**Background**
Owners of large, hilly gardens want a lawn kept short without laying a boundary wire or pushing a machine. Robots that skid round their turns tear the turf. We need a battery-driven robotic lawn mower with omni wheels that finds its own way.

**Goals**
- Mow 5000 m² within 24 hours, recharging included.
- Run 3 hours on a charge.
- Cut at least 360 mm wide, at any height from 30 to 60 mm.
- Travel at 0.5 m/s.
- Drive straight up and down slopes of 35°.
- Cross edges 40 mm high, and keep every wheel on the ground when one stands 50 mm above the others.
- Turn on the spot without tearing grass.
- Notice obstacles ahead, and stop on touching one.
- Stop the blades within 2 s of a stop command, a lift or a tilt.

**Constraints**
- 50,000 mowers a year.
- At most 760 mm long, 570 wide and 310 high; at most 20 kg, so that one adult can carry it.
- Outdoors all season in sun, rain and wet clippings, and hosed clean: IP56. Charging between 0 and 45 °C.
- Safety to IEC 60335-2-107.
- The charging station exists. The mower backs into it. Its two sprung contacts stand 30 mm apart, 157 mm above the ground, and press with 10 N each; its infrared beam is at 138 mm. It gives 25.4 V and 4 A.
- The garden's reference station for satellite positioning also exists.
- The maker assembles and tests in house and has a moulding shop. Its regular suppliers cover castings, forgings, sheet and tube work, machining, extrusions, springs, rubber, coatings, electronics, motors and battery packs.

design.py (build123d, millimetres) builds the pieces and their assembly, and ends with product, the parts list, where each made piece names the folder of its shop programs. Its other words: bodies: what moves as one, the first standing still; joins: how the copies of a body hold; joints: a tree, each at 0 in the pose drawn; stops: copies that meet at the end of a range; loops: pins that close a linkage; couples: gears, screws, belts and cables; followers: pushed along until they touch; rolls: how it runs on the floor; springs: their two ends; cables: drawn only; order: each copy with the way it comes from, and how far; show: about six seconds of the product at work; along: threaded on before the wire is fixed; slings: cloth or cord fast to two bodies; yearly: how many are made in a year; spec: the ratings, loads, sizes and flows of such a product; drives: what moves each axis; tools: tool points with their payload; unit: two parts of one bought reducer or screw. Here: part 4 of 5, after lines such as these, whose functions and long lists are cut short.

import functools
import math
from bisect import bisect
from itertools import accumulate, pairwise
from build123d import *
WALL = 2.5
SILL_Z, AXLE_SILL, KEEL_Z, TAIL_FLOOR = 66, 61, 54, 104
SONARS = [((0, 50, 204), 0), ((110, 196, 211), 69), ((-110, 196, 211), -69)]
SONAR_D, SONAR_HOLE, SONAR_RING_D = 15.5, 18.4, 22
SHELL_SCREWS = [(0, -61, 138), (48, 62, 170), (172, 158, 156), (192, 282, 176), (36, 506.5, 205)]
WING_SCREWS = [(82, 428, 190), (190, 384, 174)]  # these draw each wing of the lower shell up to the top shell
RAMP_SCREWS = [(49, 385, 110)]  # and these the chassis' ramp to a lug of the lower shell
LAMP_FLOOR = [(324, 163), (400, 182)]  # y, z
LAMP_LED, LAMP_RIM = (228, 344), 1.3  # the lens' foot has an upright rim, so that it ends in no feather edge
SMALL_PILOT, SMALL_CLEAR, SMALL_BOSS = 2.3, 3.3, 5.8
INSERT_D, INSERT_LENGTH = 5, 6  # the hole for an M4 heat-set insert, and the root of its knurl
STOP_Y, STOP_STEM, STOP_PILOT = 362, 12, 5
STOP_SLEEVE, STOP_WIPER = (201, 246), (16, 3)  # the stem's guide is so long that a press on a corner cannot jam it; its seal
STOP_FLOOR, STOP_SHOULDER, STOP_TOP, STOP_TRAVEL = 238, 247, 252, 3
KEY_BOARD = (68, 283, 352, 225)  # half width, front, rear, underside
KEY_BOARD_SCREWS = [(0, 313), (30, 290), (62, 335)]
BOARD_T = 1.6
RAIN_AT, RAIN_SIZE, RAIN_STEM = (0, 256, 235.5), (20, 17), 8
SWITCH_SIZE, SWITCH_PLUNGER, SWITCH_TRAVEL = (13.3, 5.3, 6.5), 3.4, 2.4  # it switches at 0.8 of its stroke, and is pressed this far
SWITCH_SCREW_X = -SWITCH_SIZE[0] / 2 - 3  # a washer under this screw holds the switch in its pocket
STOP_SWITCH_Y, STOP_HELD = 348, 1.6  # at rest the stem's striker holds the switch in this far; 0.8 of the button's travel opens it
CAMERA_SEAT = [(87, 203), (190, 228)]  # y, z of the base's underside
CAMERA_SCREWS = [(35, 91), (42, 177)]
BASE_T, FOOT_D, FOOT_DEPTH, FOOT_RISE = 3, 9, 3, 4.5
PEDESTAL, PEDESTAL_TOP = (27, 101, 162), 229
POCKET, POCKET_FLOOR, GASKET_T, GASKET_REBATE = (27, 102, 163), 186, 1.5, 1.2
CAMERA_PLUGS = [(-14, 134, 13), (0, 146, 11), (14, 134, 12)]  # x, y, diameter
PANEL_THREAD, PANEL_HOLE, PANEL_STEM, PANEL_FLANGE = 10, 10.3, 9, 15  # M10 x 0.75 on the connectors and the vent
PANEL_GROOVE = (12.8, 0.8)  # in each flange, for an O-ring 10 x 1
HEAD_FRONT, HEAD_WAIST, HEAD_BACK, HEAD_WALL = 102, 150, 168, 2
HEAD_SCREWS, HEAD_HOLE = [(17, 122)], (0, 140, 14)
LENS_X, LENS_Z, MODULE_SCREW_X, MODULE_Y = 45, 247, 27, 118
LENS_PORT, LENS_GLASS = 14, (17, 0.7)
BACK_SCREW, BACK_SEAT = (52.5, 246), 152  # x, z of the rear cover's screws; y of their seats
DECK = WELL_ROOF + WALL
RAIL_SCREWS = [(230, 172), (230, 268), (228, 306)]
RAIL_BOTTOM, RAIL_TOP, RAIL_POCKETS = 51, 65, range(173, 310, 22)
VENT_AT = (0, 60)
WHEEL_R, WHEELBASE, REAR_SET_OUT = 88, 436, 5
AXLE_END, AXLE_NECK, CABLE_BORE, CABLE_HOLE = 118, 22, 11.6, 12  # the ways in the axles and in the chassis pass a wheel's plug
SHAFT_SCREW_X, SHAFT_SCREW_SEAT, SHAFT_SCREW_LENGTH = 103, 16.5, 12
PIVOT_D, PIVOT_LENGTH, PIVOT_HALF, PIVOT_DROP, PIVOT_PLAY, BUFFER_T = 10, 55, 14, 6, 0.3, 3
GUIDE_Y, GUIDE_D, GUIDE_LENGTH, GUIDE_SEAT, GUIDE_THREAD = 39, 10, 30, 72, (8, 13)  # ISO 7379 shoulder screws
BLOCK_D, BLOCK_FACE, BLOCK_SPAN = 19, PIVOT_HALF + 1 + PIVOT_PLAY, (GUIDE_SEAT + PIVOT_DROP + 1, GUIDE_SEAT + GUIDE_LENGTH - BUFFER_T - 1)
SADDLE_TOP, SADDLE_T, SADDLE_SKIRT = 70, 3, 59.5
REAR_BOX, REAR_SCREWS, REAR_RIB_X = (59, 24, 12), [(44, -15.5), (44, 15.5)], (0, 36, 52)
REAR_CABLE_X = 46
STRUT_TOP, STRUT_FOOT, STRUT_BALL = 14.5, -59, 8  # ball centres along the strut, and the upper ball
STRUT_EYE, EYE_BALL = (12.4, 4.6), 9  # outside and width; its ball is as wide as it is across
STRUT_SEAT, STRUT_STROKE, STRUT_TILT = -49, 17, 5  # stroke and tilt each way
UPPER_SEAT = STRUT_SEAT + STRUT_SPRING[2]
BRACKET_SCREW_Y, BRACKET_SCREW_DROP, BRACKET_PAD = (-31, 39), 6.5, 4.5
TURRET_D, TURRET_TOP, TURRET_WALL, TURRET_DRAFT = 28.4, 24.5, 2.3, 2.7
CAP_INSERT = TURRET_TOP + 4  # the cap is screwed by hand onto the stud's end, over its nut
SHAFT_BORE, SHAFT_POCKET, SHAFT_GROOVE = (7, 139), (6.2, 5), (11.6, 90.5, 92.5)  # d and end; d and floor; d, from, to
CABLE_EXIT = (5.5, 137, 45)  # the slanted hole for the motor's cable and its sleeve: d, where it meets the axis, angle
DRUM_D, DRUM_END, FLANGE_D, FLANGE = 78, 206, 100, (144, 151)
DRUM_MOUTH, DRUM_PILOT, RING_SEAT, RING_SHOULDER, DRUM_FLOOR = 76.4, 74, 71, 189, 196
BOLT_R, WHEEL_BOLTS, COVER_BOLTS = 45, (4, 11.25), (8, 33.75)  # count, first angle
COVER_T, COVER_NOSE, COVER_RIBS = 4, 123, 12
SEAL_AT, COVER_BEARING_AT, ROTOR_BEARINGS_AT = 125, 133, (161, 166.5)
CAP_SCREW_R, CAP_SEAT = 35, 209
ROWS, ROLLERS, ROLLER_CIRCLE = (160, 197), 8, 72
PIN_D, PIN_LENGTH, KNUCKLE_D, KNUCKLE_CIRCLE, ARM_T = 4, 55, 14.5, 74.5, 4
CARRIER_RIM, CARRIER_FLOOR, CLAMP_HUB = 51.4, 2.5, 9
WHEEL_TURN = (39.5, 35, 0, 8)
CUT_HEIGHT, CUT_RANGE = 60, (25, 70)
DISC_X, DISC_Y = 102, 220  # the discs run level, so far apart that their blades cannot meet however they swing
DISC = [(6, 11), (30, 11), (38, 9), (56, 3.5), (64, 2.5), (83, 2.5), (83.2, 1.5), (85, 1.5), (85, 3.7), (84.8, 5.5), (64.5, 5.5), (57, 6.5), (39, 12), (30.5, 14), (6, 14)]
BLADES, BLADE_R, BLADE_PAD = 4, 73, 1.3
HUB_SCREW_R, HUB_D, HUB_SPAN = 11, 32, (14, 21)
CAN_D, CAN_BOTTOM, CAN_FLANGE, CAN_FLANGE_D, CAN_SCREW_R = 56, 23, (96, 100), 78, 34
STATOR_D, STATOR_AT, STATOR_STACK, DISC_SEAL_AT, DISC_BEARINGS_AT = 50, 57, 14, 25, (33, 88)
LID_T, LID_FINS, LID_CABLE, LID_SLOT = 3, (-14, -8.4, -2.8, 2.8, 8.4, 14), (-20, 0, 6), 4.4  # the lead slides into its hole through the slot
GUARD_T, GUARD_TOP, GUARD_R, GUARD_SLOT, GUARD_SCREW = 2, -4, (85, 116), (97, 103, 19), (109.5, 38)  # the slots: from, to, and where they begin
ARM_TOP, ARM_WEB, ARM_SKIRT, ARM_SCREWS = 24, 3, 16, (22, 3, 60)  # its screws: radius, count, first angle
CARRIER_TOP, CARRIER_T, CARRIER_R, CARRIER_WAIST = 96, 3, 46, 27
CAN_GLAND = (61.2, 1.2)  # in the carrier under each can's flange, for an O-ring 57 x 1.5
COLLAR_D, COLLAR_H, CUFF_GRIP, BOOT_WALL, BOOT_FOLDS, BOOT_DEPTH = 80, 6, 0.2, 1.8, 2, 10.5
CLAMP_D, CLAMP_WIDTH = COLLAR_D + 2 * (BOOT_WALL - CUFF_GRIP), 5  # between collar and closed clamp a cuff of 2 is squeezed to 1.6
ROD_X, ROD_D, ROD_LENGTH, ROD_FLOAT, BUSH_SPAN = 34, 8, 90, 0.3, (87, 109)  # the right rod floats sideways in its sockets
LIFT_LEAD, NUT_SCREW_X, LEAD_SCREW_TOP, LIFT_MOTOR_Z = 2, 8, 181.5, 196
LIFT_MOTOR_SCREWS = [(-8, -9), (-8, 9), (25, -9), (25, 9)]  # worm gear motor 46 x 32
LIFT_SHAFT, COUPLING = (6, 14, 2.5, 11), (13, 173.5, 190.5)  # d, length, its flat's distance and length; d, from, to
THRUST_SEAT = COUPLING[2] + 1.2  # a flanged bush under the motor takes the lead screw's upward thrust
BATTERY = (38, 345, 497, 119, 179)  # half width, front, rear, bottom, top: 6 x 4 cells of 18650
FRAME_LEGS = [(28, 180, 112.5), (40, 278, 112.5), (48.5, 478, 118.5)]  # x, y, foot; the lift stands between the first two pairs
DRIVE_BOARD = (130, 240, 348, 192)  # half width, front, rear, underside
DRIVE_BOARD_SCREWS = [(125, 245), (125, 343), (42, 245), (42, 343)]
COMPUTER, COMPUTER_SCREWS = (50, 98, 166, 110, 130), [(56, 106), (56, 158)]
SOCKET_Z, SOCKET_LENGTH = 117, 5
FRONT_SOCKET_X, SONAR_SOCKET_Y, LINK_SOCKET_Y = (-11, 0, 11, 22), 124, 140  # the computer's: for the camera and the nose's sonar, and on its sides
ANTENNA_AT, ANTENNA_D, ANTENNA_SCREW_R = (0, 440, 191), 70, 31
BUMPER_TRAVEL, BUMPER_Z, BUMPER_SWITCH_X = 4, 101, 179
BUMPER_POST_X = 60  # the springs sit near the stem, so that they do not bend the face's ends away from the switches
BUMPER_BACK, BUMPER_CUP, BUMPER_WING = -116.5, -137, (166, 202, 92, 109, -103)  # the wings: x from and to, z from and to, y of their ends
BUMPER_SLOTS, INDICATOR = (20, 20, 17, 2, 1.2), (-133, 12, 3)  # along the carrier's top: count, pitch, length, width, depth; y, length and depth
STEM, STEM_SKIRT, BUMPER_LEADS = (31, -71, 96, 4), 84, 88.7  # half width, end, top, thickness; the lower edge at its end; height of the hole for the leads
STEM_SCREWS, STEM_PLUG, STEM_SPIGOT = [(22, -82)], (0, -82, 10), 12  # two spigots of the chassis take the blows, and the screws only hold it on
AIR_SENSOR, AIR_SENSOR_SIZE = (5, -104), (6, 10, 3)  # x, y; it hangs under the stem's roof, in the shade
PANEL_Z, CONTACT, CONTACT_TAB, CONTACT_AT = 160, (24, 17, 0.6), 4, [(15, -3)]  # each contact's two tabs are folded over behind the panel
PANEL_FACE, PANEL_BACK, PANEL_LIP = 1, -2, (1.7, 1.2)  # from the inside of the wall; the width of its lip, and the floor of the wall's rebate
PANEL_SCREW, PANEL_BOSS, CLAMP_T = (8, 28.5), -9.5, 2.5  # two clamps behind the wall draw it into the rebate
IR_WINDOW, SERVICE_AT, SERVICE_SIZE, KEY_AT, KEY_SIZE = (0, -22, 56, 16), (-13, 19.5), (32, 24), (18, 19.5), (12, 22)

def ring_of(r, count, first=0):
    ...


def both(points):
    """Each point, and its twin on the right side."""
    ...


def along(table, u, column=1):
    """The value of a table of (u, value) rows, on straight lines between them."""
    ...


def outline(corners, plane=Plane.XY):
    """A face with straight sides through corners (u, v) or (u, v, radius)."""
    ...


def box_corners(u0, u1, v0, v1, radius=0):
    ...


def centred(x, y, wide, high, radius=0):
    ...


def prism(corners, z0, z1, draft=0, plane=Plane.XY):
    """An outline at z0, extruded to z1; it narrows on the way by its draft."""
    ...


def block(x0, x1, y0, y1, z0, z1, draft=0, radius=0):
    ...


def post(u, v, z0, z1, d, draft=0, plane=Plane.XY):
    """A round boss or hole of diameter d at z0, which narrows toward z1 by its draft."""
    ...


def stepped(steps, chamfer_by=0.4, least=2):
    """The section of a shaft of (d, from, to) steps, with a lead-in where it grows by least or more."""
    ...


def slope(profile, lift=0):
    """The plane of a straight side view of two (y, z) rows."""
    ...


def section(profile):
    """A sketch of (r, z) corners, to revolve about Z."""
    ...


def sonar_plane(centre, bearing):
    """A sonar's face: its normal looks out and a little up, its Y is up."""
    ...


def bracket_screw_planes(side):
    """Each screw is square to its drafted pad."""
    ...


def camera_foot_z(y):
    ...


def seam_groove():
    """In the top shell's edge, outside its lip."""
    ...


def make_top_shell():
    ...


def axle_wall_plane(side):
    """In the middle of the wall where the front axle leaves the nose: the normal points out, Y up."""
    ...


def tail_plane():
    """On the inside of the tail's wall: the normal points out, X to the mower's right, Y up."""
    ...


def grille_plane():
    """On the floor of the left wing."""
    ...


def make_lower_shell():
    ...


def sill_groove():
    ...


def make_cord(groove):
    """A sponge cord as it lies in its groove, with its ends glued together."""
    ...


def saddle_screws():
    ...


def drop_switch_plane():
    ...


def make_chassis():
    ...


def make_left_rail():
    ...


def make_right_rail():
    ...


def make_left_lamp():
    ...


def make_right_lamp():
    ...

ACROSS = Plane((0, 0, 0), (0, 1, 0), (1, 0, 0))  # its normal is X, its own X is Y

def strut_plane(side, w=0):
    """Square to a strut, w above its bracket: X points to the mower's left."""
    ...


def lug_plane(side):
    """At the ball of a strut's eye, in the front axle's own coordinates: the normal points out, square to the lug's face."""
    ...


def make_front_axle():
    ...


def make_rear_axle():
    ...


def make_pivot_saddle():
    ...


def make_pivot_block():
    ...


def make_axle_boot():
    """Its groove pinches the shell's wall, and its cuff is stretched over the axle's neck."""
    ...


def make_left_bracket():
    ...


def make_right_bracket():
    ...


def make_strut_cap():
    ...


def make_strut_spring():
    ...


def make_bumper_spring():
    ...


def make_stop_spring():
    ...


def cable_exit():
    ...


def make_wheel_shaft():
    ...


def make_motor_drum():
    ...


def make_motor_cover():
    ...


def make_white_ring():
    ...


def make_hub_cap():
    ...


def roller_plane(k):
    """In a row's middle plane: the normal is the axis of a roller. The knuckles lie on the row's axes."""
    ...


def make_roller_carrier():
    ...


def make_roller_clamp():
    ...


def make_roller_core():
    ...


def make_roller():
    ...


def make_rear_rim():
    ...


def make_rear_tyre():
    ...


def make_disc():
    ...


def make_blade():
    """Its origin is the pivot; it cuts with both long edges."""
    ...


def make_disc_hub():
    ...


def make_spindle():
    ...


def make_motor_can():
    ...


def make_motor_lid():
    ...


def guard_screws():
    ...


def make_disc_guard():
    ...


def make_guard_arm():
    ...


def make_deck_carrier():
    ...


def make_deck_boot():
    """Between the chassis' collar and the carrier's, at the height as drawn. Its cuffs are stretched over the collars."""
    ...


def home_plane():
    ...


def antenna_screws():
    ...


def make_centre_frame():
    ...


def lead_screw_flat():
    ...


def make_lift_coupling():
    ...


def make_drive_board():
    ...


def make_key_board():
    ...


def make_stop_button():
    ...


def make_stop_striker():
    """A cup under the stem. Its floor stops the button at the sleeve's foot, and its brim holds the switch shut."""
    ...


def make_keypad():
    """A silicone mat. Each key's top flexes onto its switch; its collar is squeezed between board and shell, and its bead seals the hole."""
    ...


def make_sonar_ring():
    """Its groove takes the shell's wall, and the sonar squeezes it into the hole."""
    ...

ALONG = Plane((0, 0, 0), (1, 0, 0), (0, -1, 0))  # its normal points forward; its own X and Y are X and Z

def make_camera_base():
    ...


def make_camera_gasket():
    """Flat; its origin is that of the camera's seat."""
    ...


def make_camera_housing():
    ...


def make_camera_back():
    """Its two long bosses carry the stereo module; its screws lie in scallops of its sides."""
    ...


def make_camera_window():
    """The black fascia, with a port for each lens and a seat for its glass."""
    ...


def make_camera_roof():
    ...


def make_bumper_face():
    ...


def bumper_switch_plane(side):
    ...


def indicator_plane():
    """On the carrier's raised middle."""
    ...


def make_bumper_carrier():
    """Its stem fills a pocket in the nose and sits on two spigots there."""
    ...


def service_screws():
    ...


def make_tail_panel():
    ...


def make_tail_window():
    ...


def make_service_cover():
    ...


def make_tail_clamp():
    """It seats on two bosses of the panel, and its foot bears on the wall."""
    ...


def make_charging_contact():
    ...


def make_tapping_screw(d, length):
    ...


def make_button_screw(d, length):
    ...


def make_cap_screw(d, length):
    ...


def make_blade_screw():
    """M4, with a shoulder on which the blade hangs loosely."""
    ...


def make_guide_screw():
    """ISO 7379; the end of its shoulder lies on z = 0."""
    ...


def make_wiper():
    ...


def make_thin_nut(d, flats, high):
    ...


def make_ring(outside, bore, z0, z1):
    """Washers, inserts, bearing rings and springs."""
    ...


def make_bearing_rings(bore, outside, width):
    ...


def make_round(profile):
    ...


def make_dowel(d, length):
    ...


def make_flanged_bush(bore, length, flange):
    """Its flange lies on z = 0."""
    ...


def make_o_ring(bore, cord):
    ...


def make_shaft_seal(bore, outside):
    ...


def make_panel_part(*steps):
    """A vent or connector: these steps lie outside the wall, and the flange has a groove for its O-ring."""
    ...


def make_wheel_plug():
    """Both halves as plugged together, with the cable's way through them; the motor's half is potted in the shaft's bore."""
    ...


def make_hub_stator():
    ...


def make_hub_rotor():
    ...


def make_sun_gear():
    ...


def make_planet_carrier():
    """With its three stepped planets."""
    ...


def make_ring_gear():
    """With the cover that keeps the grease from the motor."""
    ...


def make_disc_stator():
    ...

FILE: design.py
def make_lift_motor():
    with BuildPart() as motor:
        add([block(-14.5, 31.5, -16, 16, 0, 25, radius=3), post(0, 0, -0.8, 0, 10)])
        add([post(0, 12.5, 31, 62.5, 24.4, plane=ACROSS), block(62, 70.5, -8, 8, 11, 14)])  # can and tags
        add([post(0, 0, -1, 23, LIFT_SHAFT[0] + 0.1), *[post(x, y, 0, 5, 3) for x, y in LIFT_MOTOR_SCREWS]], mode=Mode.SUBTRACT)
    return motor.part


def make_lift_output():
    d, length, flat, flat_length = LIFT_SHAFT
    with BuildPart() as shaft:
        revolve(section(stepped([(d, -length, 22.9)])), Axis.Z)
        add(block(-5, 5, flat, 5, -length, flat_length - length), mode=Mode.SUBTRACT)
    return shaft.part


def make_lead_screw():
    with BuildPart() as lead_screw:
        revolve(section(stepped([(6, DECK + 1, DECK + 9.5), (8, DECK + 9.5, LEAD_SCREW_TOP)])), Axis.Z)
        add(lead_screw_flat(), mode=Mode.SUBTRACT)
    return lead_screw.part


def make_lift_nut():
    with BuildPart() as nut:
        extrude(outline(centred(0, 0, 22, 13, 5)), 3.5)
        add(post(0, 0, -10, 0, 10.2))
        add([post(0, 0, -11, 4, 8.05), *[post(x, 0, -1, 4, SMALL_CLEAR) for x in (NUT_SCREW_X, -NUT_SCREW_X)]], mode=Mode.SUBTRACT)
    return nut.part


def make_damper_stud():
    """A ball on an M4 stud; a key in its end holds it while the nut is tightened."""
    collar, tip = TURRET_TOP - TURRET_WALL, CAP_INSERT + INSERT_LENGTH
    with BuildPart() as stud:
        revolve(section([(0, STRUT_TOP), (2, STRUT_TOP), (2, collar - 2), (4.5, collar - 2), (4.5, collar), (2, collar), (2, tip - 0.4), (1.6, tip), (0, tip)]), Axis.Z)
        with Locations((0, 0, STRUT_TOP)):
            Sphere(STRUT_BALL / 2)
        with BuildSketch(Plane.XY.offset(tip)):
            RegularPolygon(1, 6, major_radius=False)
        extrude(amount=-2.5, mode=Mode.SUBTRACT)
    return stud.part


def make_damper_body():
    """Its socket is swaged shut over the stud's ball."""
    seat, foot, lip = UPPER_SEAT, STRUT_SEAT + STRUT_STROKE + 0.2, STRUT_TOP + 2.2
    with BuildPart() as body:
        revolve(section([(0, lip), (4.6, lip), (5.5, lip - 1.5), (5.5, seat + 4), (6, seat + 4), (6, seat), (7, seat), (7, foot), (2.55, foot), (2.55, seat), (0, seat)]), Axis.Z)
        with Locations((0, 0, STRUT_TOP)):
            Sphere(STRUT_BALL / 2 + 0.04, mode=Mode.SUBTRACT)
    return body.part


def make_damper_rod():
    """With the spring's lower seat, and an eye that is swaged round its ball."""
    (outside, wide), top = STRUT_EYE, UPPER_SEAT - STRUT_STROKE - 0.3
    with BuildPart() as rod:
        revolve(section([(0, STRUT_FOOT), (2.2, STRUT_FOOT), (2.2, STRUT_SEAT - 2), (10, STRUT_SEAT - 2), (10, STRUT_SEAT), (2.5, STRUT_SEAT), (2.5, top), (0, top)]), Axis.Z)
        add(post(0, STRUT_FOOT, -wide / 2, wide / 2, outside, plane=ACROSS))
        with Locations((0, 0, STRUT_FOOT)):
            Sphere(EYE_BALL / 2 + 0.04, mode=Mode.SUBTRACT)
    return rod.part


def make_damper_ball():
    with BuildPart() as ball:
        Sphere(EYE_BALL / 2)
        Cylinder(3, EYE_BALL)
        Hole(2.05)
    return ball.part


def make_switch_case():
    with BuildPart() as case:
        Box(*SWITCH_SIZE, align=(Align.CENTER, Align.CENTER, Align.MIN))
        with Locations((0, 0, SWITCH_SIZE[2])):
            Hole(1.05, SWITCH_PLUNGER + 1.6)
    return case.part


def make_switch_plunger():
    return make_round(stepped([(2, SWITCH_SIZE[2] - 1.5, SWITCH_SIZE[2] + SWITCH_PLUNGER)], 0.3))


def make_battery():
    half, front, rear, low, high = BATTERY
    with BuildPart() as pack:
        add([block(-half, half, front, rear, z, z + 1.6) for z in (low, high - 1.6)])
        add([block(-half, half, y, y + thick, low, high) for y, thick in ((front, 14), (front + 77, 8), (rear - 5, 5))])
        add([post(x, z, -front - 13, -rear + 4, 18, plane=ALONG) for x in (-28.5, -9.5, 9.5, 28.5) for z in (low + 11.2, low + 30, high - 11.2)])
    return pack.part


def make_computer():
    half, front, rear, low, high = COMPUTER
    with BuildPart() as case:
        add(block(-half, half, front, rear, low, high - 6, radius=4))
        add([block(x - 1, x + 1, front + 14, rear - 14, high - 7, high) for x in range(-42, 43, 7)])
        add([block(-x - 5, x + 5, y - 5, y + 5, low, low + 2, radius=3) for x, y in COMPUTER_SCREWS])
        add([prism(centred(x, SOCKET_Z, 9, 7, 1), -front - 1, SOCKET_LENGTH - front, plane=ALONG) for x in FRONT_SOCKET_X])
        add([prism(centred(y, SOCKET_Z, 11, 7, 1), side * (half - 1), side * (half + SOCKET_LENGTH), plane=ACROSS) for side, y in ((1, SONAR_SOCKET_Y), (-1, SONAR_SOCKET_Y), (-1, LINK_SOCKET_Y))])
        add([post(x, y, low - 1, low + 3, SMALL_CLEAR) for x, y in both(COMPUTER_SCREWS)], mode=Mode.SUBTRACT)
    return case.part


def make_antenna():
    """Two stacked patches over the receiver's ground plate."""
    with BuildPart() as antenna:
        add([post(0, 0, 0, 2, ANTENNA_D), block(-19, 19, -19, 19, 2, 10, radius=5), block(-13, 13, -13, 13, 10, 16, radius=4)])
        add([post(x, y, -1, 3, SMALL_CLEAR) for x, y in ring_of(ANTENNA_SCREW_R, 3, 90)], mode=Mode.SUBTRACT)
    return antenna.part


def make_stereo_module():
    with BuildPart() as module:
        add(prism(centred(0, LENS_Z, 2 * LENS_X + 16, 17, 5), -MODULE_Y, -MODULE_Y + 3, plane=ALONG))
        add([post(x, LENS_Z, -MODULE_Y + 2, -HEAD_FRONT - 3, 14, plane=ALONG) for x in (LENS_X, -LENS_X)])
        add([post(x, LENS_Z, -MODULE_Y - 1, -MODULE_Y + 4, SMALL_CLEAR, plane=ALONG) for x in (MODULE_SCREW_X, -MODULE_SCREW_X)], mode=Mode.SUBTRACT)
    return module.part


def make_camera_plug(d, square):
    """A sealed connector as plugged together; its socket stands in the pocket's floor."""
    with BuildPart() as plug:
        add(make_panel_part((PANEL_FLANGE, -2, 0)), rotation=(180, 0, 0))
        if square:
            add([block(-d / 2, d / 2, -4.5, 4.5, 2, 15, radius=2), block(-2, 2, -6, -4, 5, 14)])
        else:
            add([post(0, 0, 2, 15, d - 1), post(0, 0, 5, 11, d)])
    return plug.part


def make_rain_sensor():
    with BuildPart() as sensor:
        add([block(-8, 8, -6, 6, 0, 2, radius=2), post(0, 0, -7, 0, RAIN_STEM)])
        add([post(x, 0, 1, 4, 3.5) for x in (-3.8, 3.8)])
    return sensor.part


def make_slab(wide, long, thick, radius=0.5):
    with BuildPart() as part:
        extrude(outline(centred(0, 0, wide, long, radius)), thick)
    return part.part


def make_security_key():
    with BuildPart() as key:
        extrude(outline(centred(0, 0, *KEY_SIZE, 2)), 2.4)
        add(post(0, 0, -6, 0, 5))
        add([post(0, y, 1.6, 3, 4) for y in (6, -6)], mode=Mode.SUBTRACT)
    return key.part


# ================================================================ where the copies stand
FLIP = Rot(180, 0, 0)
SIDES = (1, -1)
WHEEL_NAMES = ("left front wheel", "right front wheel", "left rear wheel", "right rear wheel")
HUBS = [Plane((side * out, y, WHEEL_R), (0, side, 0), (side, 0, 0)).location for y, out in ((0, 0), (WHEELBASE, REAR_SET_OUT)) for side in SIDES]
WHEELS = [hub * Rot(0, 0, turn) for hub, turn in zip(HUBS, WHEEL_TURN)]
ROW_PLACES = [wheel * Pos(0, 0, z) * Rot(0, 0, turn) for wheel in WHEELS[:2] for z, turn in zip(ROWS, (180 / ROLLERS, 0))]
ROLLER_PLACES = [row * roller_plane(k).location for row in ROW_PLACES for k in range(ROLLERS)]
DECK_PLACE = Pos(0, DISC_Y, CUT_HEIGHT)
DISCS = [DECK_PLACE * Pos(side * DISC_X, 0, 0) * Rot(0, 0, 90 - 90 * side) for side in SIDES]
BLADE_PLACES = [disc * Rot(0, 0, 360 * k / BLADES) * Pos(BLADE_R, 0, 0) for disc in DISCS for k in range(BLADES)]
STRUTS = [strut_plane(side).location for side in SIDES]
EYES = [Pos(0, 0, WHEEL_R) * lug_plane(side).location for side in SIDES]
TAIL = tail_plane().location
FORWARD, BACKWARD = Rot(90, 0, 0), Rot(-90, 0, 0)
SWITCHES = [Pos(0, STOP_SWITCH_Y, KEY_BOARD[3]) * FLIP, *[plane.location for plane in (home_plane(), drop_switch_plane(), *map(bumper_switch_plane, SIDES))]]
SWITCH_REST = (STOP_HELD, 0, 0, 0, 0)  # how far each is pressed as drawn
SWITCH_WASHERS = [place * Pos(SWITCH_SCREW_X, 0, SWITCH_SIZE[2]) for place in SWITCHES[1:]]
PIVOT_BLOCKS = [Pos(0, 0, WHEEL_R) * Rot(0, 0, 90 - 90 * way) for way in SIDES]
SHELL_WASHERS = [Pos(x, y, z - WALL) * FLIP for x, y, z in both(SHELL_SCREWS + WING_SCREWS + RAMP_SCREWS)]
BRACKET_WASHERS = [p.offset(-BRACKET_PAD).location * FLIP for side in SIDES for p in bracket_screw_planes(side)]
BUMPER_WASHERS = [Pos(side * BUMPER_POST_X, BUMPER_CUP + WALL, BUMPER_Z) * BACKWARD for side in SIDES]
BUMPER_SPRINGS = [Pos(side * BUMPER_POST_X, BUMPER_CUP, BUMPER_Z) * FORWARD for side in SIDES]
PANEL_FACES = [Pos(*VENT_AT, KEEL_Z), Pos(*STEM_PLUG[:2], STEM[2]), *[Pos(x, y, POCKET_FLOOR) * FLIP for x, y, _ in CAMERA_PLUGS]]
BOOT_CLAMPS = [Pos(side * DISC_X, DISC_Y, z + (COLLAR_H - CLAMP_WIDTH) / 2) for z in (DECK, CUT_HEIGHT + CARRIER_TOP - CARRIER_T - COLLAR_H) for side in SIDES]
TAIL_CLAMPS = [TAIL, TAIL * Rot(0, 0, 180)]
KEY_PLACE = TAIL * Pos(-KEY_AT[0], KEY_AT[1], 0)


def bolt_circle(places, r, z, count, first=0, turn=Location()):
    return [place * Pos(x, y, z) * turn for place in places for x, y in ring_of(r, count, first)]


if __name__ == "__main__":
    tap_big, tap_long, tap_small = make_tapping_screw(3.9, 13), make_tapping_screw(3.9, 16), make_tapping_screw(2.9, 9.5)
    tap_tiny, m3, m4, m4_cap = make_tapping_screw(2.2, 6.5), make_cap_screw(3, 6), make_button_screw(4, 10), make_cap_screw(4, 8)
    m4_camera, m4_long, m4_bracket, m6 = make_button_screw(4, 16), make_cap_screw(4, 55), make_button_screw(4, 12), make_button_screw(6, SHAFT_SCREW_LENGTH)
    insert, washer, large_washer = make_ring(INSERT_D, 4, -INSERT_LENGTH, 0), make_ring(11, 4.3, 0, 2), make_ring(12, 4.3, 0, 1)
    switch_washer, wave_washer, boot_clamp = make_ring(9, 3.2, 0, 0.8), make_ring(25.5, 21, 0, 0.6), make_ring(CLAMP_D + 1.4, CLAMP_D, 0, CLAMP_WIDTH)
    tap_short, bonded_seal, panel_o_ring, can_o_ring = make_tapping_screw(2.9, 6.5), make_ring(7.2, 4.1, 0, 1), make_o_ring(10, 1), make_o_ring(57, 1.5)
    wheel_plug, shaft_sleeve, shaft_o_ring, spindle_seal = make_wheel_plug(), make_ring(CABLE_EXIT[0] + 0.2, 4, 4.5, 12.3), make_o_ring(11, 1.5), make_shaft_seal(10, 22)
    cover_bearing, rotor_bearing, drum_bearing, disc_bearing = (make_bearing_rings(*s) for s in ((15, 28, 7), (12, 21, 5), (10, 22, 6), (10, 26, 8)))
    shaft, drum, cover, ring, hub_cap = make_wheel_shaft(), make_motor_drum(), make_motor_cover(), make_white_ring(), make_hub_cap()
    hub_stator, hub_rotor, sun, planets = make_hub_stator(), make_hub_rotor(), make_sun_gear(), make_planet_carrier()
    ring_gear, shaft_seal, o_ring = make_ring_gear(), make_shaft_seal(15, 26), make_o_ring(73.5, 1.5)
    carrier, clamp, roller, roller_core, pin = make_roller_carrier(), make_roller_clamp(), make_roller(), make_roller_core(), make_dowel(PIN_D, PIN_LENGTH)
    rim, tyre, axle_boot, strut_cap = make_rear_rim(), make_rear_tyre(), make_axle_boot(), make_strut_cap()
    pivot_block, guide_screw, lens_glass = make_pivot_block(), make_guide_screw(), make_round(box_corners(0, LENS_GLASS[0] / 2, 0, LENS_GLASS[1]))
    damper_body, damper_rod, damper_collar = make_damper_body(), make_damper_rod(), make_ring(20, 12, UPPER_SEAT, UPPER_SEAT + 3)
    damper_stud, damper_ball, m4_eye, m4_nut = make_damper_stud(), make_damper_ball(), make_cap_screw(4, 16), make_thin_nut(4, 7, 3.2)
    buffer = make_ring(16, GUIDE_D - 0.2, -BUFFER_T, 0)
    strut_spring, bumper_spring = make_strut_spring(), make_bumper_spring()
    disc, blade, blade_screw, disc_hub, spindle = make_disc(), make_blade(), make_blade_screw(), make_disc_hub(), make_spindle()
    can, lid, disc_stator, disc_rotor = make_motor_can(), make_motor_lid(), make_disc_stator(), make_ring(33.8, 12, STATOR_AT, STATOR_AT + STATOR_STACK)
    deck_boot, rod, guard, guard_arm = make_deck_boot(), make_dowel(ROD_D, ROD_LENGTH), make_disc_guard(), make_guard_arm()
    pivot_bush, guide_bush = make_flanged_bush(PIVOT_D, 10, 18), make_flanged_bush(ROD_D, 10, 15)
    switch_case, switch_plunger = make_switch_case(), make_switch_plunger()
    sonar_ring, sonar, lamp_led, contact = make_sonar_ring(), make_round(stepped([(SONAR_D, -8, 1.2)])), make_slab(5, 18, 2), make_charging_contact()
    tail_clamp = make_tail_clamp()
    hole = CABLE_HOLE / 2
    grommet = make_round([(1.8, -1.5), (hole + 1.5, -1.5), (hole + 1.5, 0.2), (hole + 0.55, 0.2), (hole + 0.55, WALL - 0.2), (hole + 1, WALL - 0.2), (hole, WALL + 2), (1.8, WALL + 2)])
    panel_nut, cable_sleeve = make_thin_nut(PANEL_THREAD, 16, 5), make_round([(1.9, -10), (2.7, -10), (LID_CABLE[2] / 2 + 0.4, -LID_T), (LID_CABLE[2] / 2 + 0.4, 0), (4.5, 0), (4, 3), (1.9, 3)])
    black, round_plug, white = CAMERA_PLUGS

    assembly = Compound(children=[
        Location() * make_chassis(),  # Chassis-1
        Location() * make_lower_shell(),  # Lower shell-1
        grille_plane().location * make_slab(18, 28, 0.3, 3),  # Sound membrane-1
        Location() * make_top_shell(),  # Top shell-1
        Location() * make_cord(sill_groove()),  # Lower seal-1
        Location() * make_cord(seam_groove()),  # Upper seal-1
        *[at * bonded_seal for at in SHELL_WASHERS],  # Shell screw seal
        *[at * Pos(0, 0, 1) * tap_big for at in SHELL_WASHERS],  # Shell screw
        Location() * make_left_rail(),  # Left rail-1
        Location() * make_right_rail(),  # Right rail-1
        *[Pos(x, y, RAIL_BOTTOM) * FLIP * tap_long for x, y in both(RAIL_SCREWS)],  # Rail screw
        PANEL_FACES[0] * make_panel_part((PANEL_FLANGE, -4, 0)),  # Vent-1
        *[Pos(side * REAR_CABLE_X, WHEELBASE, TAIL_FLOOR) * grommet for side in SIDES],  # Grommet

        Pos(0, 0, WHEEL_R) * make_front_axle(),  # Front axle-1
        *[Pos(0, -way * PIVOT_HALF, WHEEL_R) * Rot(90 * way, 0, 0) * pivot_bush for way in SIDES],  # Pivot bush
        Pos(0, PIVOT_LENGTH / 2, WHEEL_R) * FORWARD * make_dowel(PIVOT_D, PIVOT_LENGTH),  # Pivot pin-1
        *[at * pivot_block for at in PIVOT_BLOCKS],  # Pivot block
        *[Pos(0, way * GUIDE_Y, z) * turn * pivot_bush for way in SIDES for z, turn in zip(BLOCK_SPAN, (FLIP, Location()))],  # Block bush
        *[Pos(0, way * GUIDE_Y, GUIDE_SEAT) * guide_screw for way in SIDES],  # Guide screw
        *[Pos(0, way * GUIDE_Y, GUIDE_SEAT + GUIDE_LENGTH) * buffer for way in SIDES],  # Guide buffer
        Location() * make_pivot_saddle(),  # Pivot saddle-1
        *[Pos(x, y, SADDLE_TOP) * tap_big for x, y in saddle_screws()],  # Saddle screw
        *[axle_wall_plane(side).location * axle_boot for side in SIDES],  # Axle boot
        Pos(0, WHEELBASE, WHEEL_R) * make_rear_axle(),  # Rear axle-1
        *[Pos(x, WHEELBASE + y, TAIL_FLOOR - 4) * FLIP * tap_long for x, y in both(REAR_SCREWS)],  # Axle screw
        STRUTS[0] * make_left_bracket(),  # Left bracket-1
        STRUTS[1] * make_right_bracket(),  # Right bracket-1
        *[at * bonded_seal for at in BRACKET_WASHERS],  # Bracket screw seal
        *[at * Pos(0, 0, 1) * m4_bracket for at in BRACKET_WASHERS],  # Bracket screw
        *[strut * strut_cap for strut in STRUTS],  # Strut cap
        *[strut * Pos(0, 0, CAP_INSERT) * FLIP * insert for strut in STRUTS],  # Cap insert
        *[strut * Pos(0, 0, TURRET_TOP) * m4_nut for strut in STRUTS],  # Strut nut
        *[strut * damper_stud for strut in STRUTS],  # Damper stud
        *[strut * damper_body for strut in STRUTS],  # Damper body
        *[strut * damper_collar for strut in STRUTS],  # Damper collar
        *[strut * damper_rod for strut in STRUTS],  # Damper rod
        *[eye * damper_ball for eye in EYES],  # Damper ball
        *[eye * Pos(0, 0, EYE_BALL / 2) * m4_eye for eye in EYES],  # Strut screw
        *[strut * Pos(0, 0, STRUT_SEAT) * strut_spring for strut in STRUTS],  # Strut spring

        *[hub * shaft for hub in HUBS],  # Wheel shaft
        *[hub * Pos(0, -SHAFT_POCKET[1] - SHAFT_SCREW_LENGTH, SHAFT_SCREW_X) * FORWARD * m6 for hub in HUBS],  # Shaft screw
        *[hub * Pos(0, 0, sum(SHAFT_GROOVE[1:]) / 2) * shaft_o_ring for hub in HUBS],  # Shaft O-ring
        *[hub * cable_exit().location * shaft_sleeve for hub in HUBS],  # Shaft grommet
        *[hub * wheel_plug for hub in HUBS],  # Wheel plug
        *[hub * hub_stator for hub in HUBS],  # Hub stator
        *[hub * hub_rotor for hub in HUBS],  # Hub rotor
        *[hub * Pos(0, 0, z) * rotor_bearing[0] for hub in HUBS for z in ROTOR_BEARINGS_AT],  # Rotor bearing inner
        *[hub * Pos(0, 0, z) * rotor_bearing[1] for hub in HUBS for z in ROTOR_BEARINGS_AT],  # Rotor bearing outer
        *[hub * sun for hub in HUBS],  # Sun gear
        *[hub * planets for hub in HUBS],  # Planet carrier
        *[hub * ring_gear for hub in HUBS],  # Ring gear
        *[hub * Pos(0, 0, DRUM_FLOOR) * drum_bearing[0] for hub in HUBS],  # Drum bearing inner
        *[hub * Pos(0, 0, DRUM_FLOOR) * drum_bearing[1] for hub in HUBS],  # Drum bearing outer
        *[hub * Pos(0, 0, COVER_BEARING_AT) * cover_bearing[0] for hub in HUBS],  # Cover bearing inner
        *[hub * Pos(0, 0, COVER_BEARING_AT) * cover_bearing[1] for hub in HUBS],  # Cover bearing outer
        *[hub * Pos(0, 0, SEAL_AT) * shaft_seal for hub in HUBS],  # Shaft seal
        *[hub * Pos(0, 0, FLANGE[0] + 1) * o_ring for hub in HUBS],  # Cover O-ring
        *[wheel * drum for wheel in WHEELS],  # Motor drum
        *[wheel * cover for wheel in WHEELS],  # Motor cover
        *[at * m4 for at in bolt_circle(WHEELS, BOLT_R, FLANGE[0] - COVER_T, *COVER_BOLTS, FLIP)],  # Cover screw
        *[wheel * ring for wheel in WHEELS],  # White ring
        *[wheel * hub_cap for wheel in WHEELS],  # Hub cap
        *[at * m4 for at in bolt_circle(WHEELS, CAP_SCREW_R, CAP_SEAT + 2.5, 6)],  # Cap screw
        *[row * (Location() if k % 2 else FLIP) * clamp for k, row in enumerate(ROW_PLACES)],  # Roller clamp
        *[row * (FLIP if k % 2 else Location()) * carrier for k, row in enumerate(ROW_PLACES)],  # Roller carrier
        *[at * m4_long for at in bolt_circle(WHEELS[:2], BOLT_R, ROWS[1] + CARRIER_FLOOR, *WHEEL_BOLTS)],  # Carrier screw
        *[at * roller for at in ROLLER_PLACES],  # Roller
        *[at * roller_core for at in ROLLER_PLACES],  # Roller core
        *[at * Pos(0, 0, -PIN_LENGTH / 2) * pin for at in ROLLER_PLACES],  # Roller pin
        *[wheel * rim for wheel in WHEELS[2:]],  # Rear rim
        *[wheel * tyre for wheel in WHEELS[2:]],  # Rear tyre
        *[at * m4_cap for at in bolt_circle(WHEELS[2:], BOLT_R, FLANGE[1] + 3, *WHEEL_BOLTS)],  # Rim screw

        DECK_PLACE * make_deck_carrier(),  # Deck carrier-1
        *[DECK_PLACE * Pos(side * ROD_X, 0, z) * turn * guide_bush for z, turn in zip(BUSH_SPAN, (FLIP, Location())) for side in SIDES],  # Guide bush
        *[Pos(side * ROD_X, DISC_Y, DECK) * rod for side in SIDES],  # Guide rod
        Pos(0, DISC_Y, DECK + 8.5) * make_flanged_bush(6, 8, 12),  # Foot bush-1
        Pos(0, DISC_Y, THRUST_SEAT) * FLIP * make_flanged_bush(LIFT_SHAFT[0], 4, 12),  # Thrust bush-1
        Pos(0, DISC_Y, LIFT_MOTOR_Z) * make_lift_motor(),  # Lift motor-1
        Pos(0, DISC_Y, LIFT_MOTOR_Z) * make_lift_output(),  # Lift motor output-1
        Pos(0, DISC_Y, 0) * make_lift_coupling(),  # Lift coupling-1
        Pos(0, DISC_Y, 0) * make_lead_screw(),  # Lead screw-1
        DECK_PLACE * Pos(0, 0, CARRIER_TOP) * make_lift_nut(),  # Lift nut-1
        *[DECK_PLACE * Pos(side * NUT_SCREW_X, 0, CARRIER_TOP + 3.5) * tap_small for side in SIDES],  # Nut screw
        *[Pos(x, DISC_Y + y, LIFT_MOTOR_Z - WALL) * FLIP * m3 for x, y in LIFT_MOTOR_SCREWS],  # Lift motor screw
        *[Pos(side * DISC_X, DISC_Y, DECK) * deck_boot for side in SIDES],  # Deck boot
        *[at * boot_clamp for at in BOOT_CLAMPS],  # Boot clamp
        *[at * can for at in DISCS],  # Motor can
        *[at * Pos(0, 0, CARRIER_TOP - CAN_GLAND[1] / 2) * can_o_ring for at in DISCS],  # Can O-ring
        *[at * Pos(0, 0, DISC_SEAL_AT) * spindle_seal for at in DISCS],  # Spindle seal
        *[at * lid for at in DISCS],  # Motor lid
        *[at * Pos(*LID_CABLE[:2], CAN_FLANGE[1] + LID_T) * cable_sleeve for at in DISCS],  # Lid grommet
        *[at * tap_long for at in bolt_circle(DISCS, CAN_SCREW_R, CAN_FLANGE[1] + LID_T, 3)],  # Can screw
        *[at * disc_stator for at in DISCS],  # Disc stator
        *[at * disc_rotor for at in DISCS],  # Disc rotor
        *[at * spindle for at in DISCS],  # Spindle
        *[at * Pos(0, 0, z) * disc_bearing[0] for at in DISCS for z in DISC_BEARINGS_AT],  # Spindle bearing inner
        *[at * Pos(0, 0, z) * disc_bearing[1] for at in DISCS for z in DISC_BEARINGS_AT],  # Spindle bearing outer
        *[at * Pos(0, 0, DISC_BEARINGS_AT[1] + 8) * wave_washer for at in DISCS],  # Wave washer
        *[at * disc_hub for at in DISCS],  # Disc hub
        *[at * Pos(0, 0, HUB_SPAN[0] - 2.5) * FLIP * washer for at in DISCS],  # Hub washer
        *[at * Pos(0, 0, HUB_SPAN[0] - 4.5) * FLIP * m4 for at in DISCS],  # Hub screw
        *[at * disc for at in DISCS],  # Disc
        *[at * m4 for at in bolt_circle(DISCS, HUB_SCREW_R, DISC[0][1], 3, 0, FLIP)],  # Disc screw
        *[at * Pos(0, 0, BLADE_PAD) * FLIP * insert for at in BLADE_PLACES],  # Blade insert
        *[at * blade for at in BLADE_PLACES],  # Blade
        *[at * Pos(0, 0, BLADE_PAD) * FLIP * blade_screw for at in BLADE_PLACES],  # Blade screw
        *[at * guard_arm for at in DISCS],  # Guard arm
        *[at * tap_big for at in bolt_circle(DISCS, ARM_SCREWS[0], ARM_TOP - ARM_WEB, *ARM_SCREWS[1:], FLIP)],  # Arm screw
        *[at * guard for at in DISCS],  # Disc guard
        *[at * Pos(x, y, GUARD_TOP - GUARD_T) * FLIP * tap_small for at in DISCS for x, y in guard_screws()],  # Guard screw

        Location() * make_battery(),  # Battery-1
        Pos(0, BATTERY[2] - 50, BATTERY[4]) * make_slab(50, 80, 3),  # Battery pad-1
        Location() * make_centre_frame(),  # Centre frame-1
        *[Pos(x, y, z + WALL) * tap_big for x, y, z in both(FRAME_LEGS)],  # Frame screw
        Pos(0, 0, DRIVE_BOARD[3]) * make_drive_board(),  # Drive board-1
        *[Pos(x, y, DRIVE_BOARD[3] + BOARD_T) * tap_small for x, y in both(DRIVE_BOARD_SCREWS)],  # Drive board screw
        Location() * make_computer(),  # Computer-1
        *[Pos(x, y, COMPUTER[3] + 2) * tap_small for x, y in both(COMPUTER_SCREWS)],  # Computer screw
        Pos(*ANTENNA_AT) * make_antenna(),  # Antenna-1
        *[Pos(x, y, ANTENNA_AT[2] + 2) * tap_small for x, y in antenna_screws()],  # Antenna screw
        *[at * switch_case for at in SWITCHES],  # Switch case
        *[at * Pos(0, 0, -pressed) * switch_plunger for at, pressed in zip(SWITCHES, SWITCH_REST)],  # Switch plunger
        *[at * switch_washer for at in SWITCH_WASHERS],  # Switch washer
        *[at * Pos(0, 0, 0.8) * tap_short for at in SWITCH_WASHERS],  # Switch screw

        Location() * make_stop_button(),  # Stop button-1

        Pos(0, STOP_Y, STOP_SLEEVE[1] - STOP_WIPER[1]) * make_wiper(),  # Stop wiper-1
        Pos(0, STOP_Y, STOP_FLOOR) * make_stop_spring(),  # Stop spring-1
        Pos(0, STOP_Y, 0) * make_stop_striker(),  # Stop striker-1
        Pos(0, STOP_Y, STOP_SLEEVE[0] - WALL) * FLIP * make_tapping_screw(6.3, 13),  # Stop screw-1
        Location() * make_keypad(),  # Keypad-1
        Pos(0, 0, KEY_BOARD[3]) * make_key_board(),  # Key board-1
        *[Pos(x, y, KEY_BOARD[3]) * FLIP * tap_small for x, y in both(KEY_BOARD_SCREWS)],  # Key board screw
        Pos(*RAIN_AT) * make_rain_sensor(),  # Rain sensor-1
        *[sonar_plane(*s).location * sonar_ring for s in SONARS],  # Sonar ring
        *[sonar_plane(*s).location * sonar for s in SONARS],  # Sonar
        Location() * make_left_lamp(),  # Left lamp-1
        Location() * make_right_lamp(),  # Right lamp-1
        *[Plane((x, y, along(LAMP_FLOOR, y)), (1, 0, 0), slope(LAMP_FLOOR).z_dir).location * lamp_led for x, y in both([LAMP_LED])],  # Lamp LED

        *[Pos(x, y, camera_foot_z(y)) * insert for x, y in both(CAMERA_SCREWS)],  # Camera insert
        slope(CAMERA_SEAT, -GASKET_REBATE).location * make_camera_gasket(),  # Camera gasket-1
        Pos(*black[:2], POCKET_FLOOR) * make_camera_plug(black[2], True),  # Black plug-1
        Pos(*white[:2], POCKET_FLOOR) * make_camera_plug(white[2], True),  # White plug-1
        Pos(*round_plug[:2], POCKET_FLOOR) * make_camera_plug(round_plug[2], False),  # Round plug-1
        Location() * make_camera_base(),  # Camera base-1
        *[Pos(x, y, along(CAMERA_SEAT, y) + FOOT_RISE) * m4_camera for x, y in both(CAMERA_SCREWS)],  # Camera screw
        Location() * make_camera_housing(),  # Camera housing-1
        *[Pos(x, y, PEDESTAL_TOP - WALL) * FLIP * tap_small for x, y in both(HEAD_SCREWS)],  # Housing screw
        Location() * make_camera_back(),  # Camera back-1
        *[Pos(x, BACK_SEAT, z) * BACKWARD * tap_tiny for x, z in both([BACK_SCREW])],  # Back screw
        Location() * make_stereo_module(),  # Stereo module-1
        *[Pos(side * MODULE_SCREW_X, MODULE_Y - 3, LENS_Z) * FORWARD * tap_small for side in SIDES],  # Module screw
        Location() * make_camera_window(),  # Camera window-1
        *[Pos(side * LENS_X, HEAD_FRONT + LENS_GLASS[1], LENS_Z) * FORWARD * lens_glass for side in SIDES],  # Lens glass
        Location() * make_camera_roof(),  # Camera roof-1

        Location() * make_bumper_carrier(),  # Bumper carrier-1
        Location() * make_bumper_face(),  # Bumper face-1
        *[at * bumper_spring for at in BUMPER_SPRINGS],  # Bumper spring
        *[at * large_washer for at in BUMPER_WASHERS],  # Bumper washer
        *[at * Pos(0, 0, 1) * tap_big for at in BUMPER_WASHERS],  # Face screw
        *[Pos(x, y, STEM[2] - STEM[3]) * FLIP * insert for x, y in both(STEM_SCREWS)],  # Bumper insert
        *[Pos(x, y, STEM[2] - STEM[3] - WALL) * FLIP * m4 for x, y in both(STEM_SCREWS)],  # Bumper screw
        indicator_plane().offset(-INDICATOR[2]).location * make_slab(3, *INDICATOR[1:]),  # Bumper indicator-1
        Pos(*AIR_SENSOR, STEM[2] - STEM[3] - AIR_SENSOR_SIZE[2]) * make_slab(*AIR_SENSOR_SIZE),  # Air sensor-1
        PANEL_FACES[1] * make_panel_part((STEM_PLUG[2], -14.5, -2), (PANEL_FLANGE, -2, 0)),  # Bumper plug-1
        *[at * Pos(0, 0, -PANEL_GROOVE[1] / 2) * panel_o_ring for at in PANEL_FACES],  # Panel O-ring
        *[at * Pos(0, 0, WALL) * panel_nut for at in PANEL_FACES],  # Panel nut

        TAIL * make_tail_panel(),  # Tail panel-1
        *[at * tail_clamp for at in TAIL_CLAMPS],  # Tail clamp
        *[at * Pos(x, y, PANEL_BOSS - CLAMP_T) * FLIP * tap_small for at in TAIL_CLAMPS for x, y in both([PANEL_SCREW])],  # Tail screw
        TAIL * Pos(*IR_WINDOW[:2], PANEL_FACE - 1.5) * make_tail_window(),  # Tail window-1
        TAIL * Pos(*IR_WINDOW[:2], -2) * make_round(stepped([(13, -5, 0), (10, 0, 1.2)], 0.3)),  # Dock receiver-1
        *[TAIL * Pos(x, y, PANEL_FACE) * contact for x, y in both(CONTACT_AT)],  # Charging contact
        TAIL * Pos(-SERVICE_AT[0], SERVICE_AT[1], PANEL_FACE) * make_service_cover(),  # Service cover-1
        *[TAIL * Pos(-x, y, PANEL_FACE + 1.5) * tap_tiny for x, y in service_screws()],  # Service screw
        KEY_PLACE * make_round([(0, -9), (6, -9), (6, -2), (4.5, -2), (4.5, PANEL_FACE), (2.5, PANEL_FACE), (2.5, -6), (0, -6)]),  # Key socket-1
        KEY_PLACE * Pos(0, 0, PANEL_FACE) * make_security_key(),  # Security key-1
    ])


# ================================================================ the product
X, Y, Z = Vector(1, 0, 0), Vector(0, 1, 0), Vector(0, 0, 1)
HANDS = ("left", "right")


def numbers(vector):
    return [round(v, 4) for v in vector]


def at(place, x=0, y=0, z=0):
    return numbers((place * Pos(x, y, z)).position)


def axis_of(place):
    return Plane(place).z_dir


def copies(name, count, unit=0):
    """The names of a piece's copies in one of several like units."""
    return [f"{name}-{unit * count + k + 1}" for k in range(count)]


def each(unit, counts):
    return [copy for name, count in counts.items() for copy in copies(name, count, unit)]


def made(material, finish, *names, **more):
    return {name: {"folder": name.lower().replace(" ", "_"), "material": material, "finish": finish, **more} for name in names}


def bought(what, *names, **more):
    return {name: {"bought": what, **more} for name in names}


def thread(male, d, pitch, start, end):
    return {"male": male, "d": d, "pitch": pitch, "from": numbers(start), "to": numbers(end)}


def panel_thread(way):
    return [thread(True, PANEL_THREAD, 0.75, (0, 0, 0), (0, 0, way * PANEL_STEM))]


def bracket_threads(side):
    inward = [[strut_plane(side).to_local_coords(p.offset(d).origin) for d in (0, 8.5)] for p in bracket_screw_planes(side)]
    return [thread(False, 4, 0.7, *ends) for ends in inward]


LOCKED = " A2 with locking patch"
STRUT = "miniature oil damper 14 x 74, 34 stroke, with a swaged M4 ball stud, a spherical eye for M4 and spring seats"
HUB_MOTOR = "frameless outer-rotor brushless motor 68 x 15 with Hall sensors, 24 V 40 W, 0.7 N m"
HUB_GEARS = "planetary gear set 7:1 for hub motors, 71 mm, ring and sun with knurled seats"
DISC_MOTOR = "frameless brushless motor 50 x 14 with Hall sensors, 24 V 90 W, 0.3 N m at 2800 rpm"
WORM_MOTOR = "worm gear motor 46 x 32 with 6 mm shaft and Hall encoder, 24 V 4 W, 100 rpm, 0.18 N m"
LEAD_SCREW = "lead screw Tr8 x 2 x 80 with machined ends and flanged nut"
MICROSWITCH = "sealed long-stroke subminiature microswitch 13.3 x 5.3, 30 V 1 A"
WHITE, BLACK, GREY, LIGHT = "#f2f2ee plastic", "#17181a plastic", "#6e7174 plastic", "#d5d7d6 plastic"
PIECES = {
    **made("ASA", WHITE, "Top shell", "White ring", "Bumper face", "Camera roof", "Tail panel"),
    **made("ASA", LIGHT, "Lower shell"),
    **made("ASA", BLACK, "Hub cap", "Bumper carrier"),
    **made("ASA", GREY, "Camera housing", "Camera back", "Service cover"),
    **made("PP", "#26282a plastic", "Chassis", "Left rail", "Right rail"),
    **made("PP-GF30", BLACK, "Centre frame"),
    **made("PA6-GF30", BLACK, "Roller carrier", "Roller clamp", "Rear rim", "Disc", "Deck carrier", "Lift coupling", "Stop striker", "Tail clamp"),
    **made("PA6-GF30", GREY, "Strut cap"),
    **made("PA6", BLACK, "Roller core"),
    **made("PC", "#b3121f plastic", "Stop button", "Left lamp", "Right lamp"),
    **made("PC", "#0b0c0e plastic", "Camera window", "Tail window"),
    **made("silicone", "grey rubber", "Camera gasket"),
    **made("silicone", "#e6e6e2 rubber", "Keypad"),
    **made("rubber EPDM", "black rubber", "Axle boot", "Deck boot", "Sonar ring"),
    **made("rubber NR", "black rubber", "Roller", "Rear tyre"),
    **made("aluminium A380", "aluminium", "Front axle", "Pivot saddle", "Pivot block", "Motor can", "Motor lid", "Guard arm"),
    **made("aluminium A380", "#1c1d1f paint", "Rear axle", "Motor drum", "Motor cover"),
    **made("aluminium A380", "#6e7174 paint", "Camera base"),
    **made("aluminium A380", "#6e7174 paint", "Left bracket", threads=bracket_threads(1)),
    **made("aluminium A380", "#6e7174 paint", "Right bracket", threads=bracket_threads(-1)),
    **made("aluminium 6061-T6", "aluminium", "Disc hub"),
    **made("stainless steel 303", "stainless steel", "Wheel shaft", "Spindle"),
    **made("stainless steel 420", "stainless steel", "Blade"),
    **made("structural steel S355", "#17181a paint", "Disc guard"),
    **made("phosphor bronze", "nickel", "Charging contact", set=True),
    **made("spring steel", "#c0141c paint", "Strut spring"),
    **made("stainless steel 304", "stainless steel", "Bumper spring", "Stop spring"),
    **made("FR4", "green", "Drive board", "Key board"),

    **bought("TAPPING 6.3x13 A2", "Stop screw"),
    **bought("TAPPING 3.9x13 A2", "Shell screw", "Frame screw", "Saddle screw", "Arm screw", "Face screw"),
    **bought("TAPPING 3.9x16 A2", "Rail screw", "Axle screw", "Can screw"),
    **bought("TAPPING 2.9x9.5 A2", "Nut screw", "Antenna screw", "Drive board screw", "Computer screw", "Key board screw", "Housing screw", "Module screw", "Guard screw", "Tail screw"),
    **bought("TAPPING 2.9x6.5 A2", "Switch screw"),
    **bought("TAPPING 2.2x6.5 A2", "Service screw", "Back screw"),
    **bought("ISO7380 M4x10" + LOCKED, "Cover screw", "Cap screw", "Hub screw", "Disc screw", "Bumper screw"),
    **bought("ISO7380 M4x12" + LOCKED, "Bracket screw"),
    **bought("ISO7380 M4x16" + LOCKED, "Camera screw"),
    **bought("ISO7380 M6x12" + LOCKED, "Shaft screw"),
    **bought("ISO4762 M3x6" + LOCKED, "Lift motor screw"),
    **bought("ISO4762 M4x8" + LOCKED, "Rim screw"),
    **bought("ISO4762 M4x16" + LOCKED, "Strut screw"),
    **bought("ISO4762 M4x55" + LOCKED, "Carrier screw"),
    **bought("mower blade shoulder screw M4 x 6" + LOCKED, "Blade screw", material="stainless steel 304", threads=[thread(True, 4, 0.7, (0, 0, 0), (0, 0, -INSERT_LENGTH))]),
    **bought("shoulder screw 10 x 30, M8, ISO 7379, 12.9" + LOCKED[3:], "Guide screw", material="alloy steel 42CrMo4", finish="blackened steel", threads=[thread(True, GUIDE_THREAD[0], 1.25, (0, 0, -2.8), (0, 0, -GUIDE_THREAD[1]))]),
    **bought("INSERT M4x6", "Blade insert", "Camera insert", "Bumper insert", "Cap insert"),
    **bought("ISO4032 M4", "Strut nut", finish="stainless steel"),
    **bought("thick washer 4.3 x 11 x 2", "Hub washer", material="stainless steel 304"),
    **bought("large washer ISO 7093 M3", "Switch washer", material="stainless steel 304"),
    **bought("large washer ISO 7093 M4", "Bumper washer", material="stainless steel 304"),
    **bought("bonded seal M4, 4.1 x 7.2 x 1, stainless with a nitrile lip", "Shell screw seal", "Bracket screw seal", material="stainless steel 304"),
    **bought("bearing preload wave washer 21 x 25.5, free height 1.5", "Wave washer", material="spring steel"),
    **bought("ISO2338 4x55", "Roller pin", finish="stainless steel"),
    **bought("ISO2338 8x90", "Guide rod"),
    **bought("ISO2338 10x55", "Pivot pin"),
    # The bearings are those with two rubber seals, 2RS
    **bought("BEARING 6902", "Cover bearing inner", "Cover bearing outer"),
    **bought("BEARING 6801", "Rotor bearing inner", "Rotor bearing outer"),
    **bought("BEARING 6900", "Drum bearing inner", "Drum bearing outer"),
    **bought("BEARING 6000", "Spindle bearing inner", "Spindle bearing outer"),
    **bought("flanged polymer plain bush 10 x 12 x 10", "Pivot bush", "Block bush", material="acetal (POM)", finish=BLACK),
    **bought("flanged polymer plain bush 8 x 10 x 10", "Guide bush", material="acetal (POM)", finish=BLACK),
    **bought("flanged polymer plain bush 6 x 8 x 8", "Foot bush", material="acetal (POM)", finish=BLACK),
    **bought("flanged polymer plain bush 6 x 8 x 4", "Thrust bush", material="acetal (POM)", finish=BLACK),
    **bought("ORING 73.5x1.5", "Cover O-ring"),
    **bought("ORING 57x1.5", "Can O-ring"),
    **bought("ORING 11x1.5", "Shaft O-ring"),
    **bought("ORING 10x1", "Panel O-ring"),
    **bought("wiper seal 12 x 16 x 3, NBR", "Stop wiper", material="rubber NBR", finish="black rubber"),
    **bought("closed-cell EPDM sponge cord 2 x 3, cut to length", "Upper seal", "Lower seal", material="foam", finish="black foam"),
    **bought("waterproof acoustic membrane 18 x 28 on a self-adhesive polyester frame", "Sound membrane", finish=BLACK, grams=0.2),
    **bought("anti-reflection cover glass 17 x 0.7", "Lens glass", material="glass", finish="clear"),
    **bought("rotary shaft seal 10 x 22 x 7, type AS, NBR", "Spindle seal", material="rubber NBR", finish="black rubber"),
    **bought("rubber cable sleeve 4 x 5.7 x 8", "Shaft grommet", material="rubber EPDM", finish="black rubber"),
    **bought("sealed keyed in-line motor connector 10.5 mm, 8 poles", "Wheel plug", finish=BLACK, grams=4),
    **bought("rotary shaft seal 15 x 26 x 7, type A, NBR", "Shaft seal", material="rubber NBR", finish="black rubber"),
    **bought("slit sealing grommet for a 4 mm cable, hole 12, wall 2.5", "Grommet", material="rubber EPDM", finish="black rubber"),
    **bought("stepless ear clamp 5 x 0.7, a boot clip for 83 mm", "Boot clamp", material="stainless steel 304", flexible=True),
    **bought("membrane vent M10 x 0.75, IP67", "Vent", material="PA6", finish=BLACK, threads=panel_thread(1)),
    **bought("ISO4035 M10x0.75", "Panel nut"),
    **bought("slit sleeve grommet for a 4 mm cable, hole 6, wall 3", "Lid grommet", material="rubber EPDM", finish="black rubber"),
    **bought("self-adhesive foam pad 50 x 80 x 3", "Battery pad", material="foam", finish="black foam"),
    **bought("rubber buffer ring 10 x 16 x 3, 70 Shore A", "Guide buffer", material="rubber NBR", finish="black rubber"),
    **bought(STRUT, "Damper stud", finish="stainless steel", grams=4, threads=[thread(True, 4, 0.7, (0, 0, TURRET_TOP - TURRET_WALL), (0, 0, CAP_INSERT + INSERT_LENGTH))]),
    **bought(STRUT, "Damper body", finish="blackened steel", grams=28, threads=[thread(True, 12, 0.75, (0, 0, UPPER_SEAT + 4), (0, 0, UPPER_SEAT))]),
    **bought(STRUT, "Damper collar", finish="blackened steel", grams=5, threads=[thread(False, 12, 0.75, (0, 0, UPPER_SEAT + 3), (0, 0, UPPER_SEAT))]),
    **bought(STRUT, "Damper rod", finish="chrome", grams=14),
    **bought(STRUT, "Damper ball", finish="stainless steel", grams=2),
    **bought(HUB_MOTOR, "Hub stator", finish="copper", grams=270),
    **bought(HUB_MOTOR, "Hub rotor", finish="zinc steel", grams=200),
    **bought(HUB_GEARS, "Sun gear", finish="steel", grams=10),
    **bought(HUB_GEARS, "Planet carrier", finish="steel", grams=130),
    **bought(HUB_GEARS, "Ring gear", finish="steel", grams=125),
    **bought(DISC_MOTOR, "Disc stator", finish="copper", grams=150),
    **bought(DISC_MOTOR, "Disc rotor", finish="steel", grams=80),
    **bought(WORM_MOTOR, "Lift motor", finish="zinc steel", grams=147, threads=[thread(False, 3, 0.5, (x, y, 0), (x, y, 5)) for x, y in LIFT_MOTOR_SCREWS]),
    **bought(WORM_MOTOR, "Lift motor output", finish="steel", grams=8.6),
    **bought(LEAD_SCREW, "Lead screw", material="stainless steel 304"),
    **bought(LEAD_SCREW, "Lift nut", material="brass C360", finish="brass"),
    **bought("lithium-ion battery pack 6S4P 21.6 V 10 Ah with protection board and thermistor", "Battery", finish="#2a5caa plastic", grams=1350),
    **bought("navigation computer module 12 V 8 W with inertial sensor, 4G, Wi-Fi and RTK radio", "Computer", finish="aluminium", grams=250),
    **bought("RTK satellite receiver with patch antenna 5 V 0.5 W", "Antenna", finish="#c9b48a plastic", grams=80),
    **bought("stereo camera module 5 V 2 W, 90 mm base", "Stereo module", finish=BLACK, grams=35),
    **bought("sealed ultrasonic sensor 15.5 mm, 5 V 0.1 W", "Sonar", finish=WHITE, grams=5),
    **bought("rain sensor with two stainless electrodes 5 V", "Rain sensor", finish=LIGHT, grams=3),
    **bought("red LED strip module 12 V 0.3 W", "Lamp LED", finish="red plastic", grams=1),
    **bought("green LED indicator 5 V 0.05 W", "Bumper indicator", finish="clear", grams=0.3),
    **bought("sealed thermistor in a glue-on case 6 x 10 x 3", "Air sensor", finish=BLACK, grams=0.5),
    **bought("infrared dock receiver 5 V 0.05 W", "Dock receiver", finish=BLACK, grams=2),
    **bought(MICROSWITCH, "Switch case", finish=BLACK, grams=1),
    **bought(MICROSWITCH, "Switch plunger", finish="red plastic", material="PA6"),
    **bought("sealed coaxial panel connector, keyed black", "Black plug", finish=BLACK, grams=5, threads=panel_thread(-1)),
    **bought("sealed coaxial panel connector, keyed white", "White plug", finish=WHITE, grams=5, threads=panel_thread(-1)),
    **bought("sealed screw-locked panel connector M8, 4 poles", "Round plug", finish="nickel", grams=8, threads=panel_thread(-1)),
    **bought("sealed keyed panel connector 10 mm, 6 poles", "Bumper plug", finish=BLACK, grams=6, threads=panel_thread(1)),
    **bought("sealed key contact 30 V 1 A", "Key socket", finish=BLACK, grams=3),
    **bought("pull-out key with a bridging pin", "Security key", finish=GREY, grams=1),
}

# ---------------------------------------------------------------- bodies and joints
ON_SHAFT = {"Wheel shaft": 1, "Shaft screw": 1, "Shaft O-ring": 1, "Shaft grommet": 1, "Wheel plug": 1, "Hub stator": 1, "Planet carrier": 1, "Rotor bearing inner": 2, "Drum bearing inner": 1, "Cover bearing inner": 1}
ON_ROTOR = {"Hub rotor": 1, "Sun gear": 1, "Rotor bearing outer": 2}
ON_DRUM = {"Motor drum": 1, "Motor cover": 1, "Cover screw": 8, "White ring": 1, "Hub cap": 1, "Cap screw": 6, "Ring gear": 1, "Drum bearing outer": 1, "Cover bearing outer": 1, "Shaft seal": 1, "Cover O-ring": 1}
OMNI = {"Roller clamp": 2, "Roller carrier": 2, "Carrier screw": 4, "Roller pin": 2 * ROLLERS}
LUGGED = {"Rear rim": 1, "Rear tyre": 1, "Rim screw": 4}
ON_SPINDLE = {"Spindle": 1, "Disc rotor": 1, "Spindle bearing inner": 2, "Disc hub": 1, "Hub washer": 1, "Hub screw": 1, "Disc": 1, "Disc screw": 3, "Blade insert": BLADES, "Blade screw": BLADES}
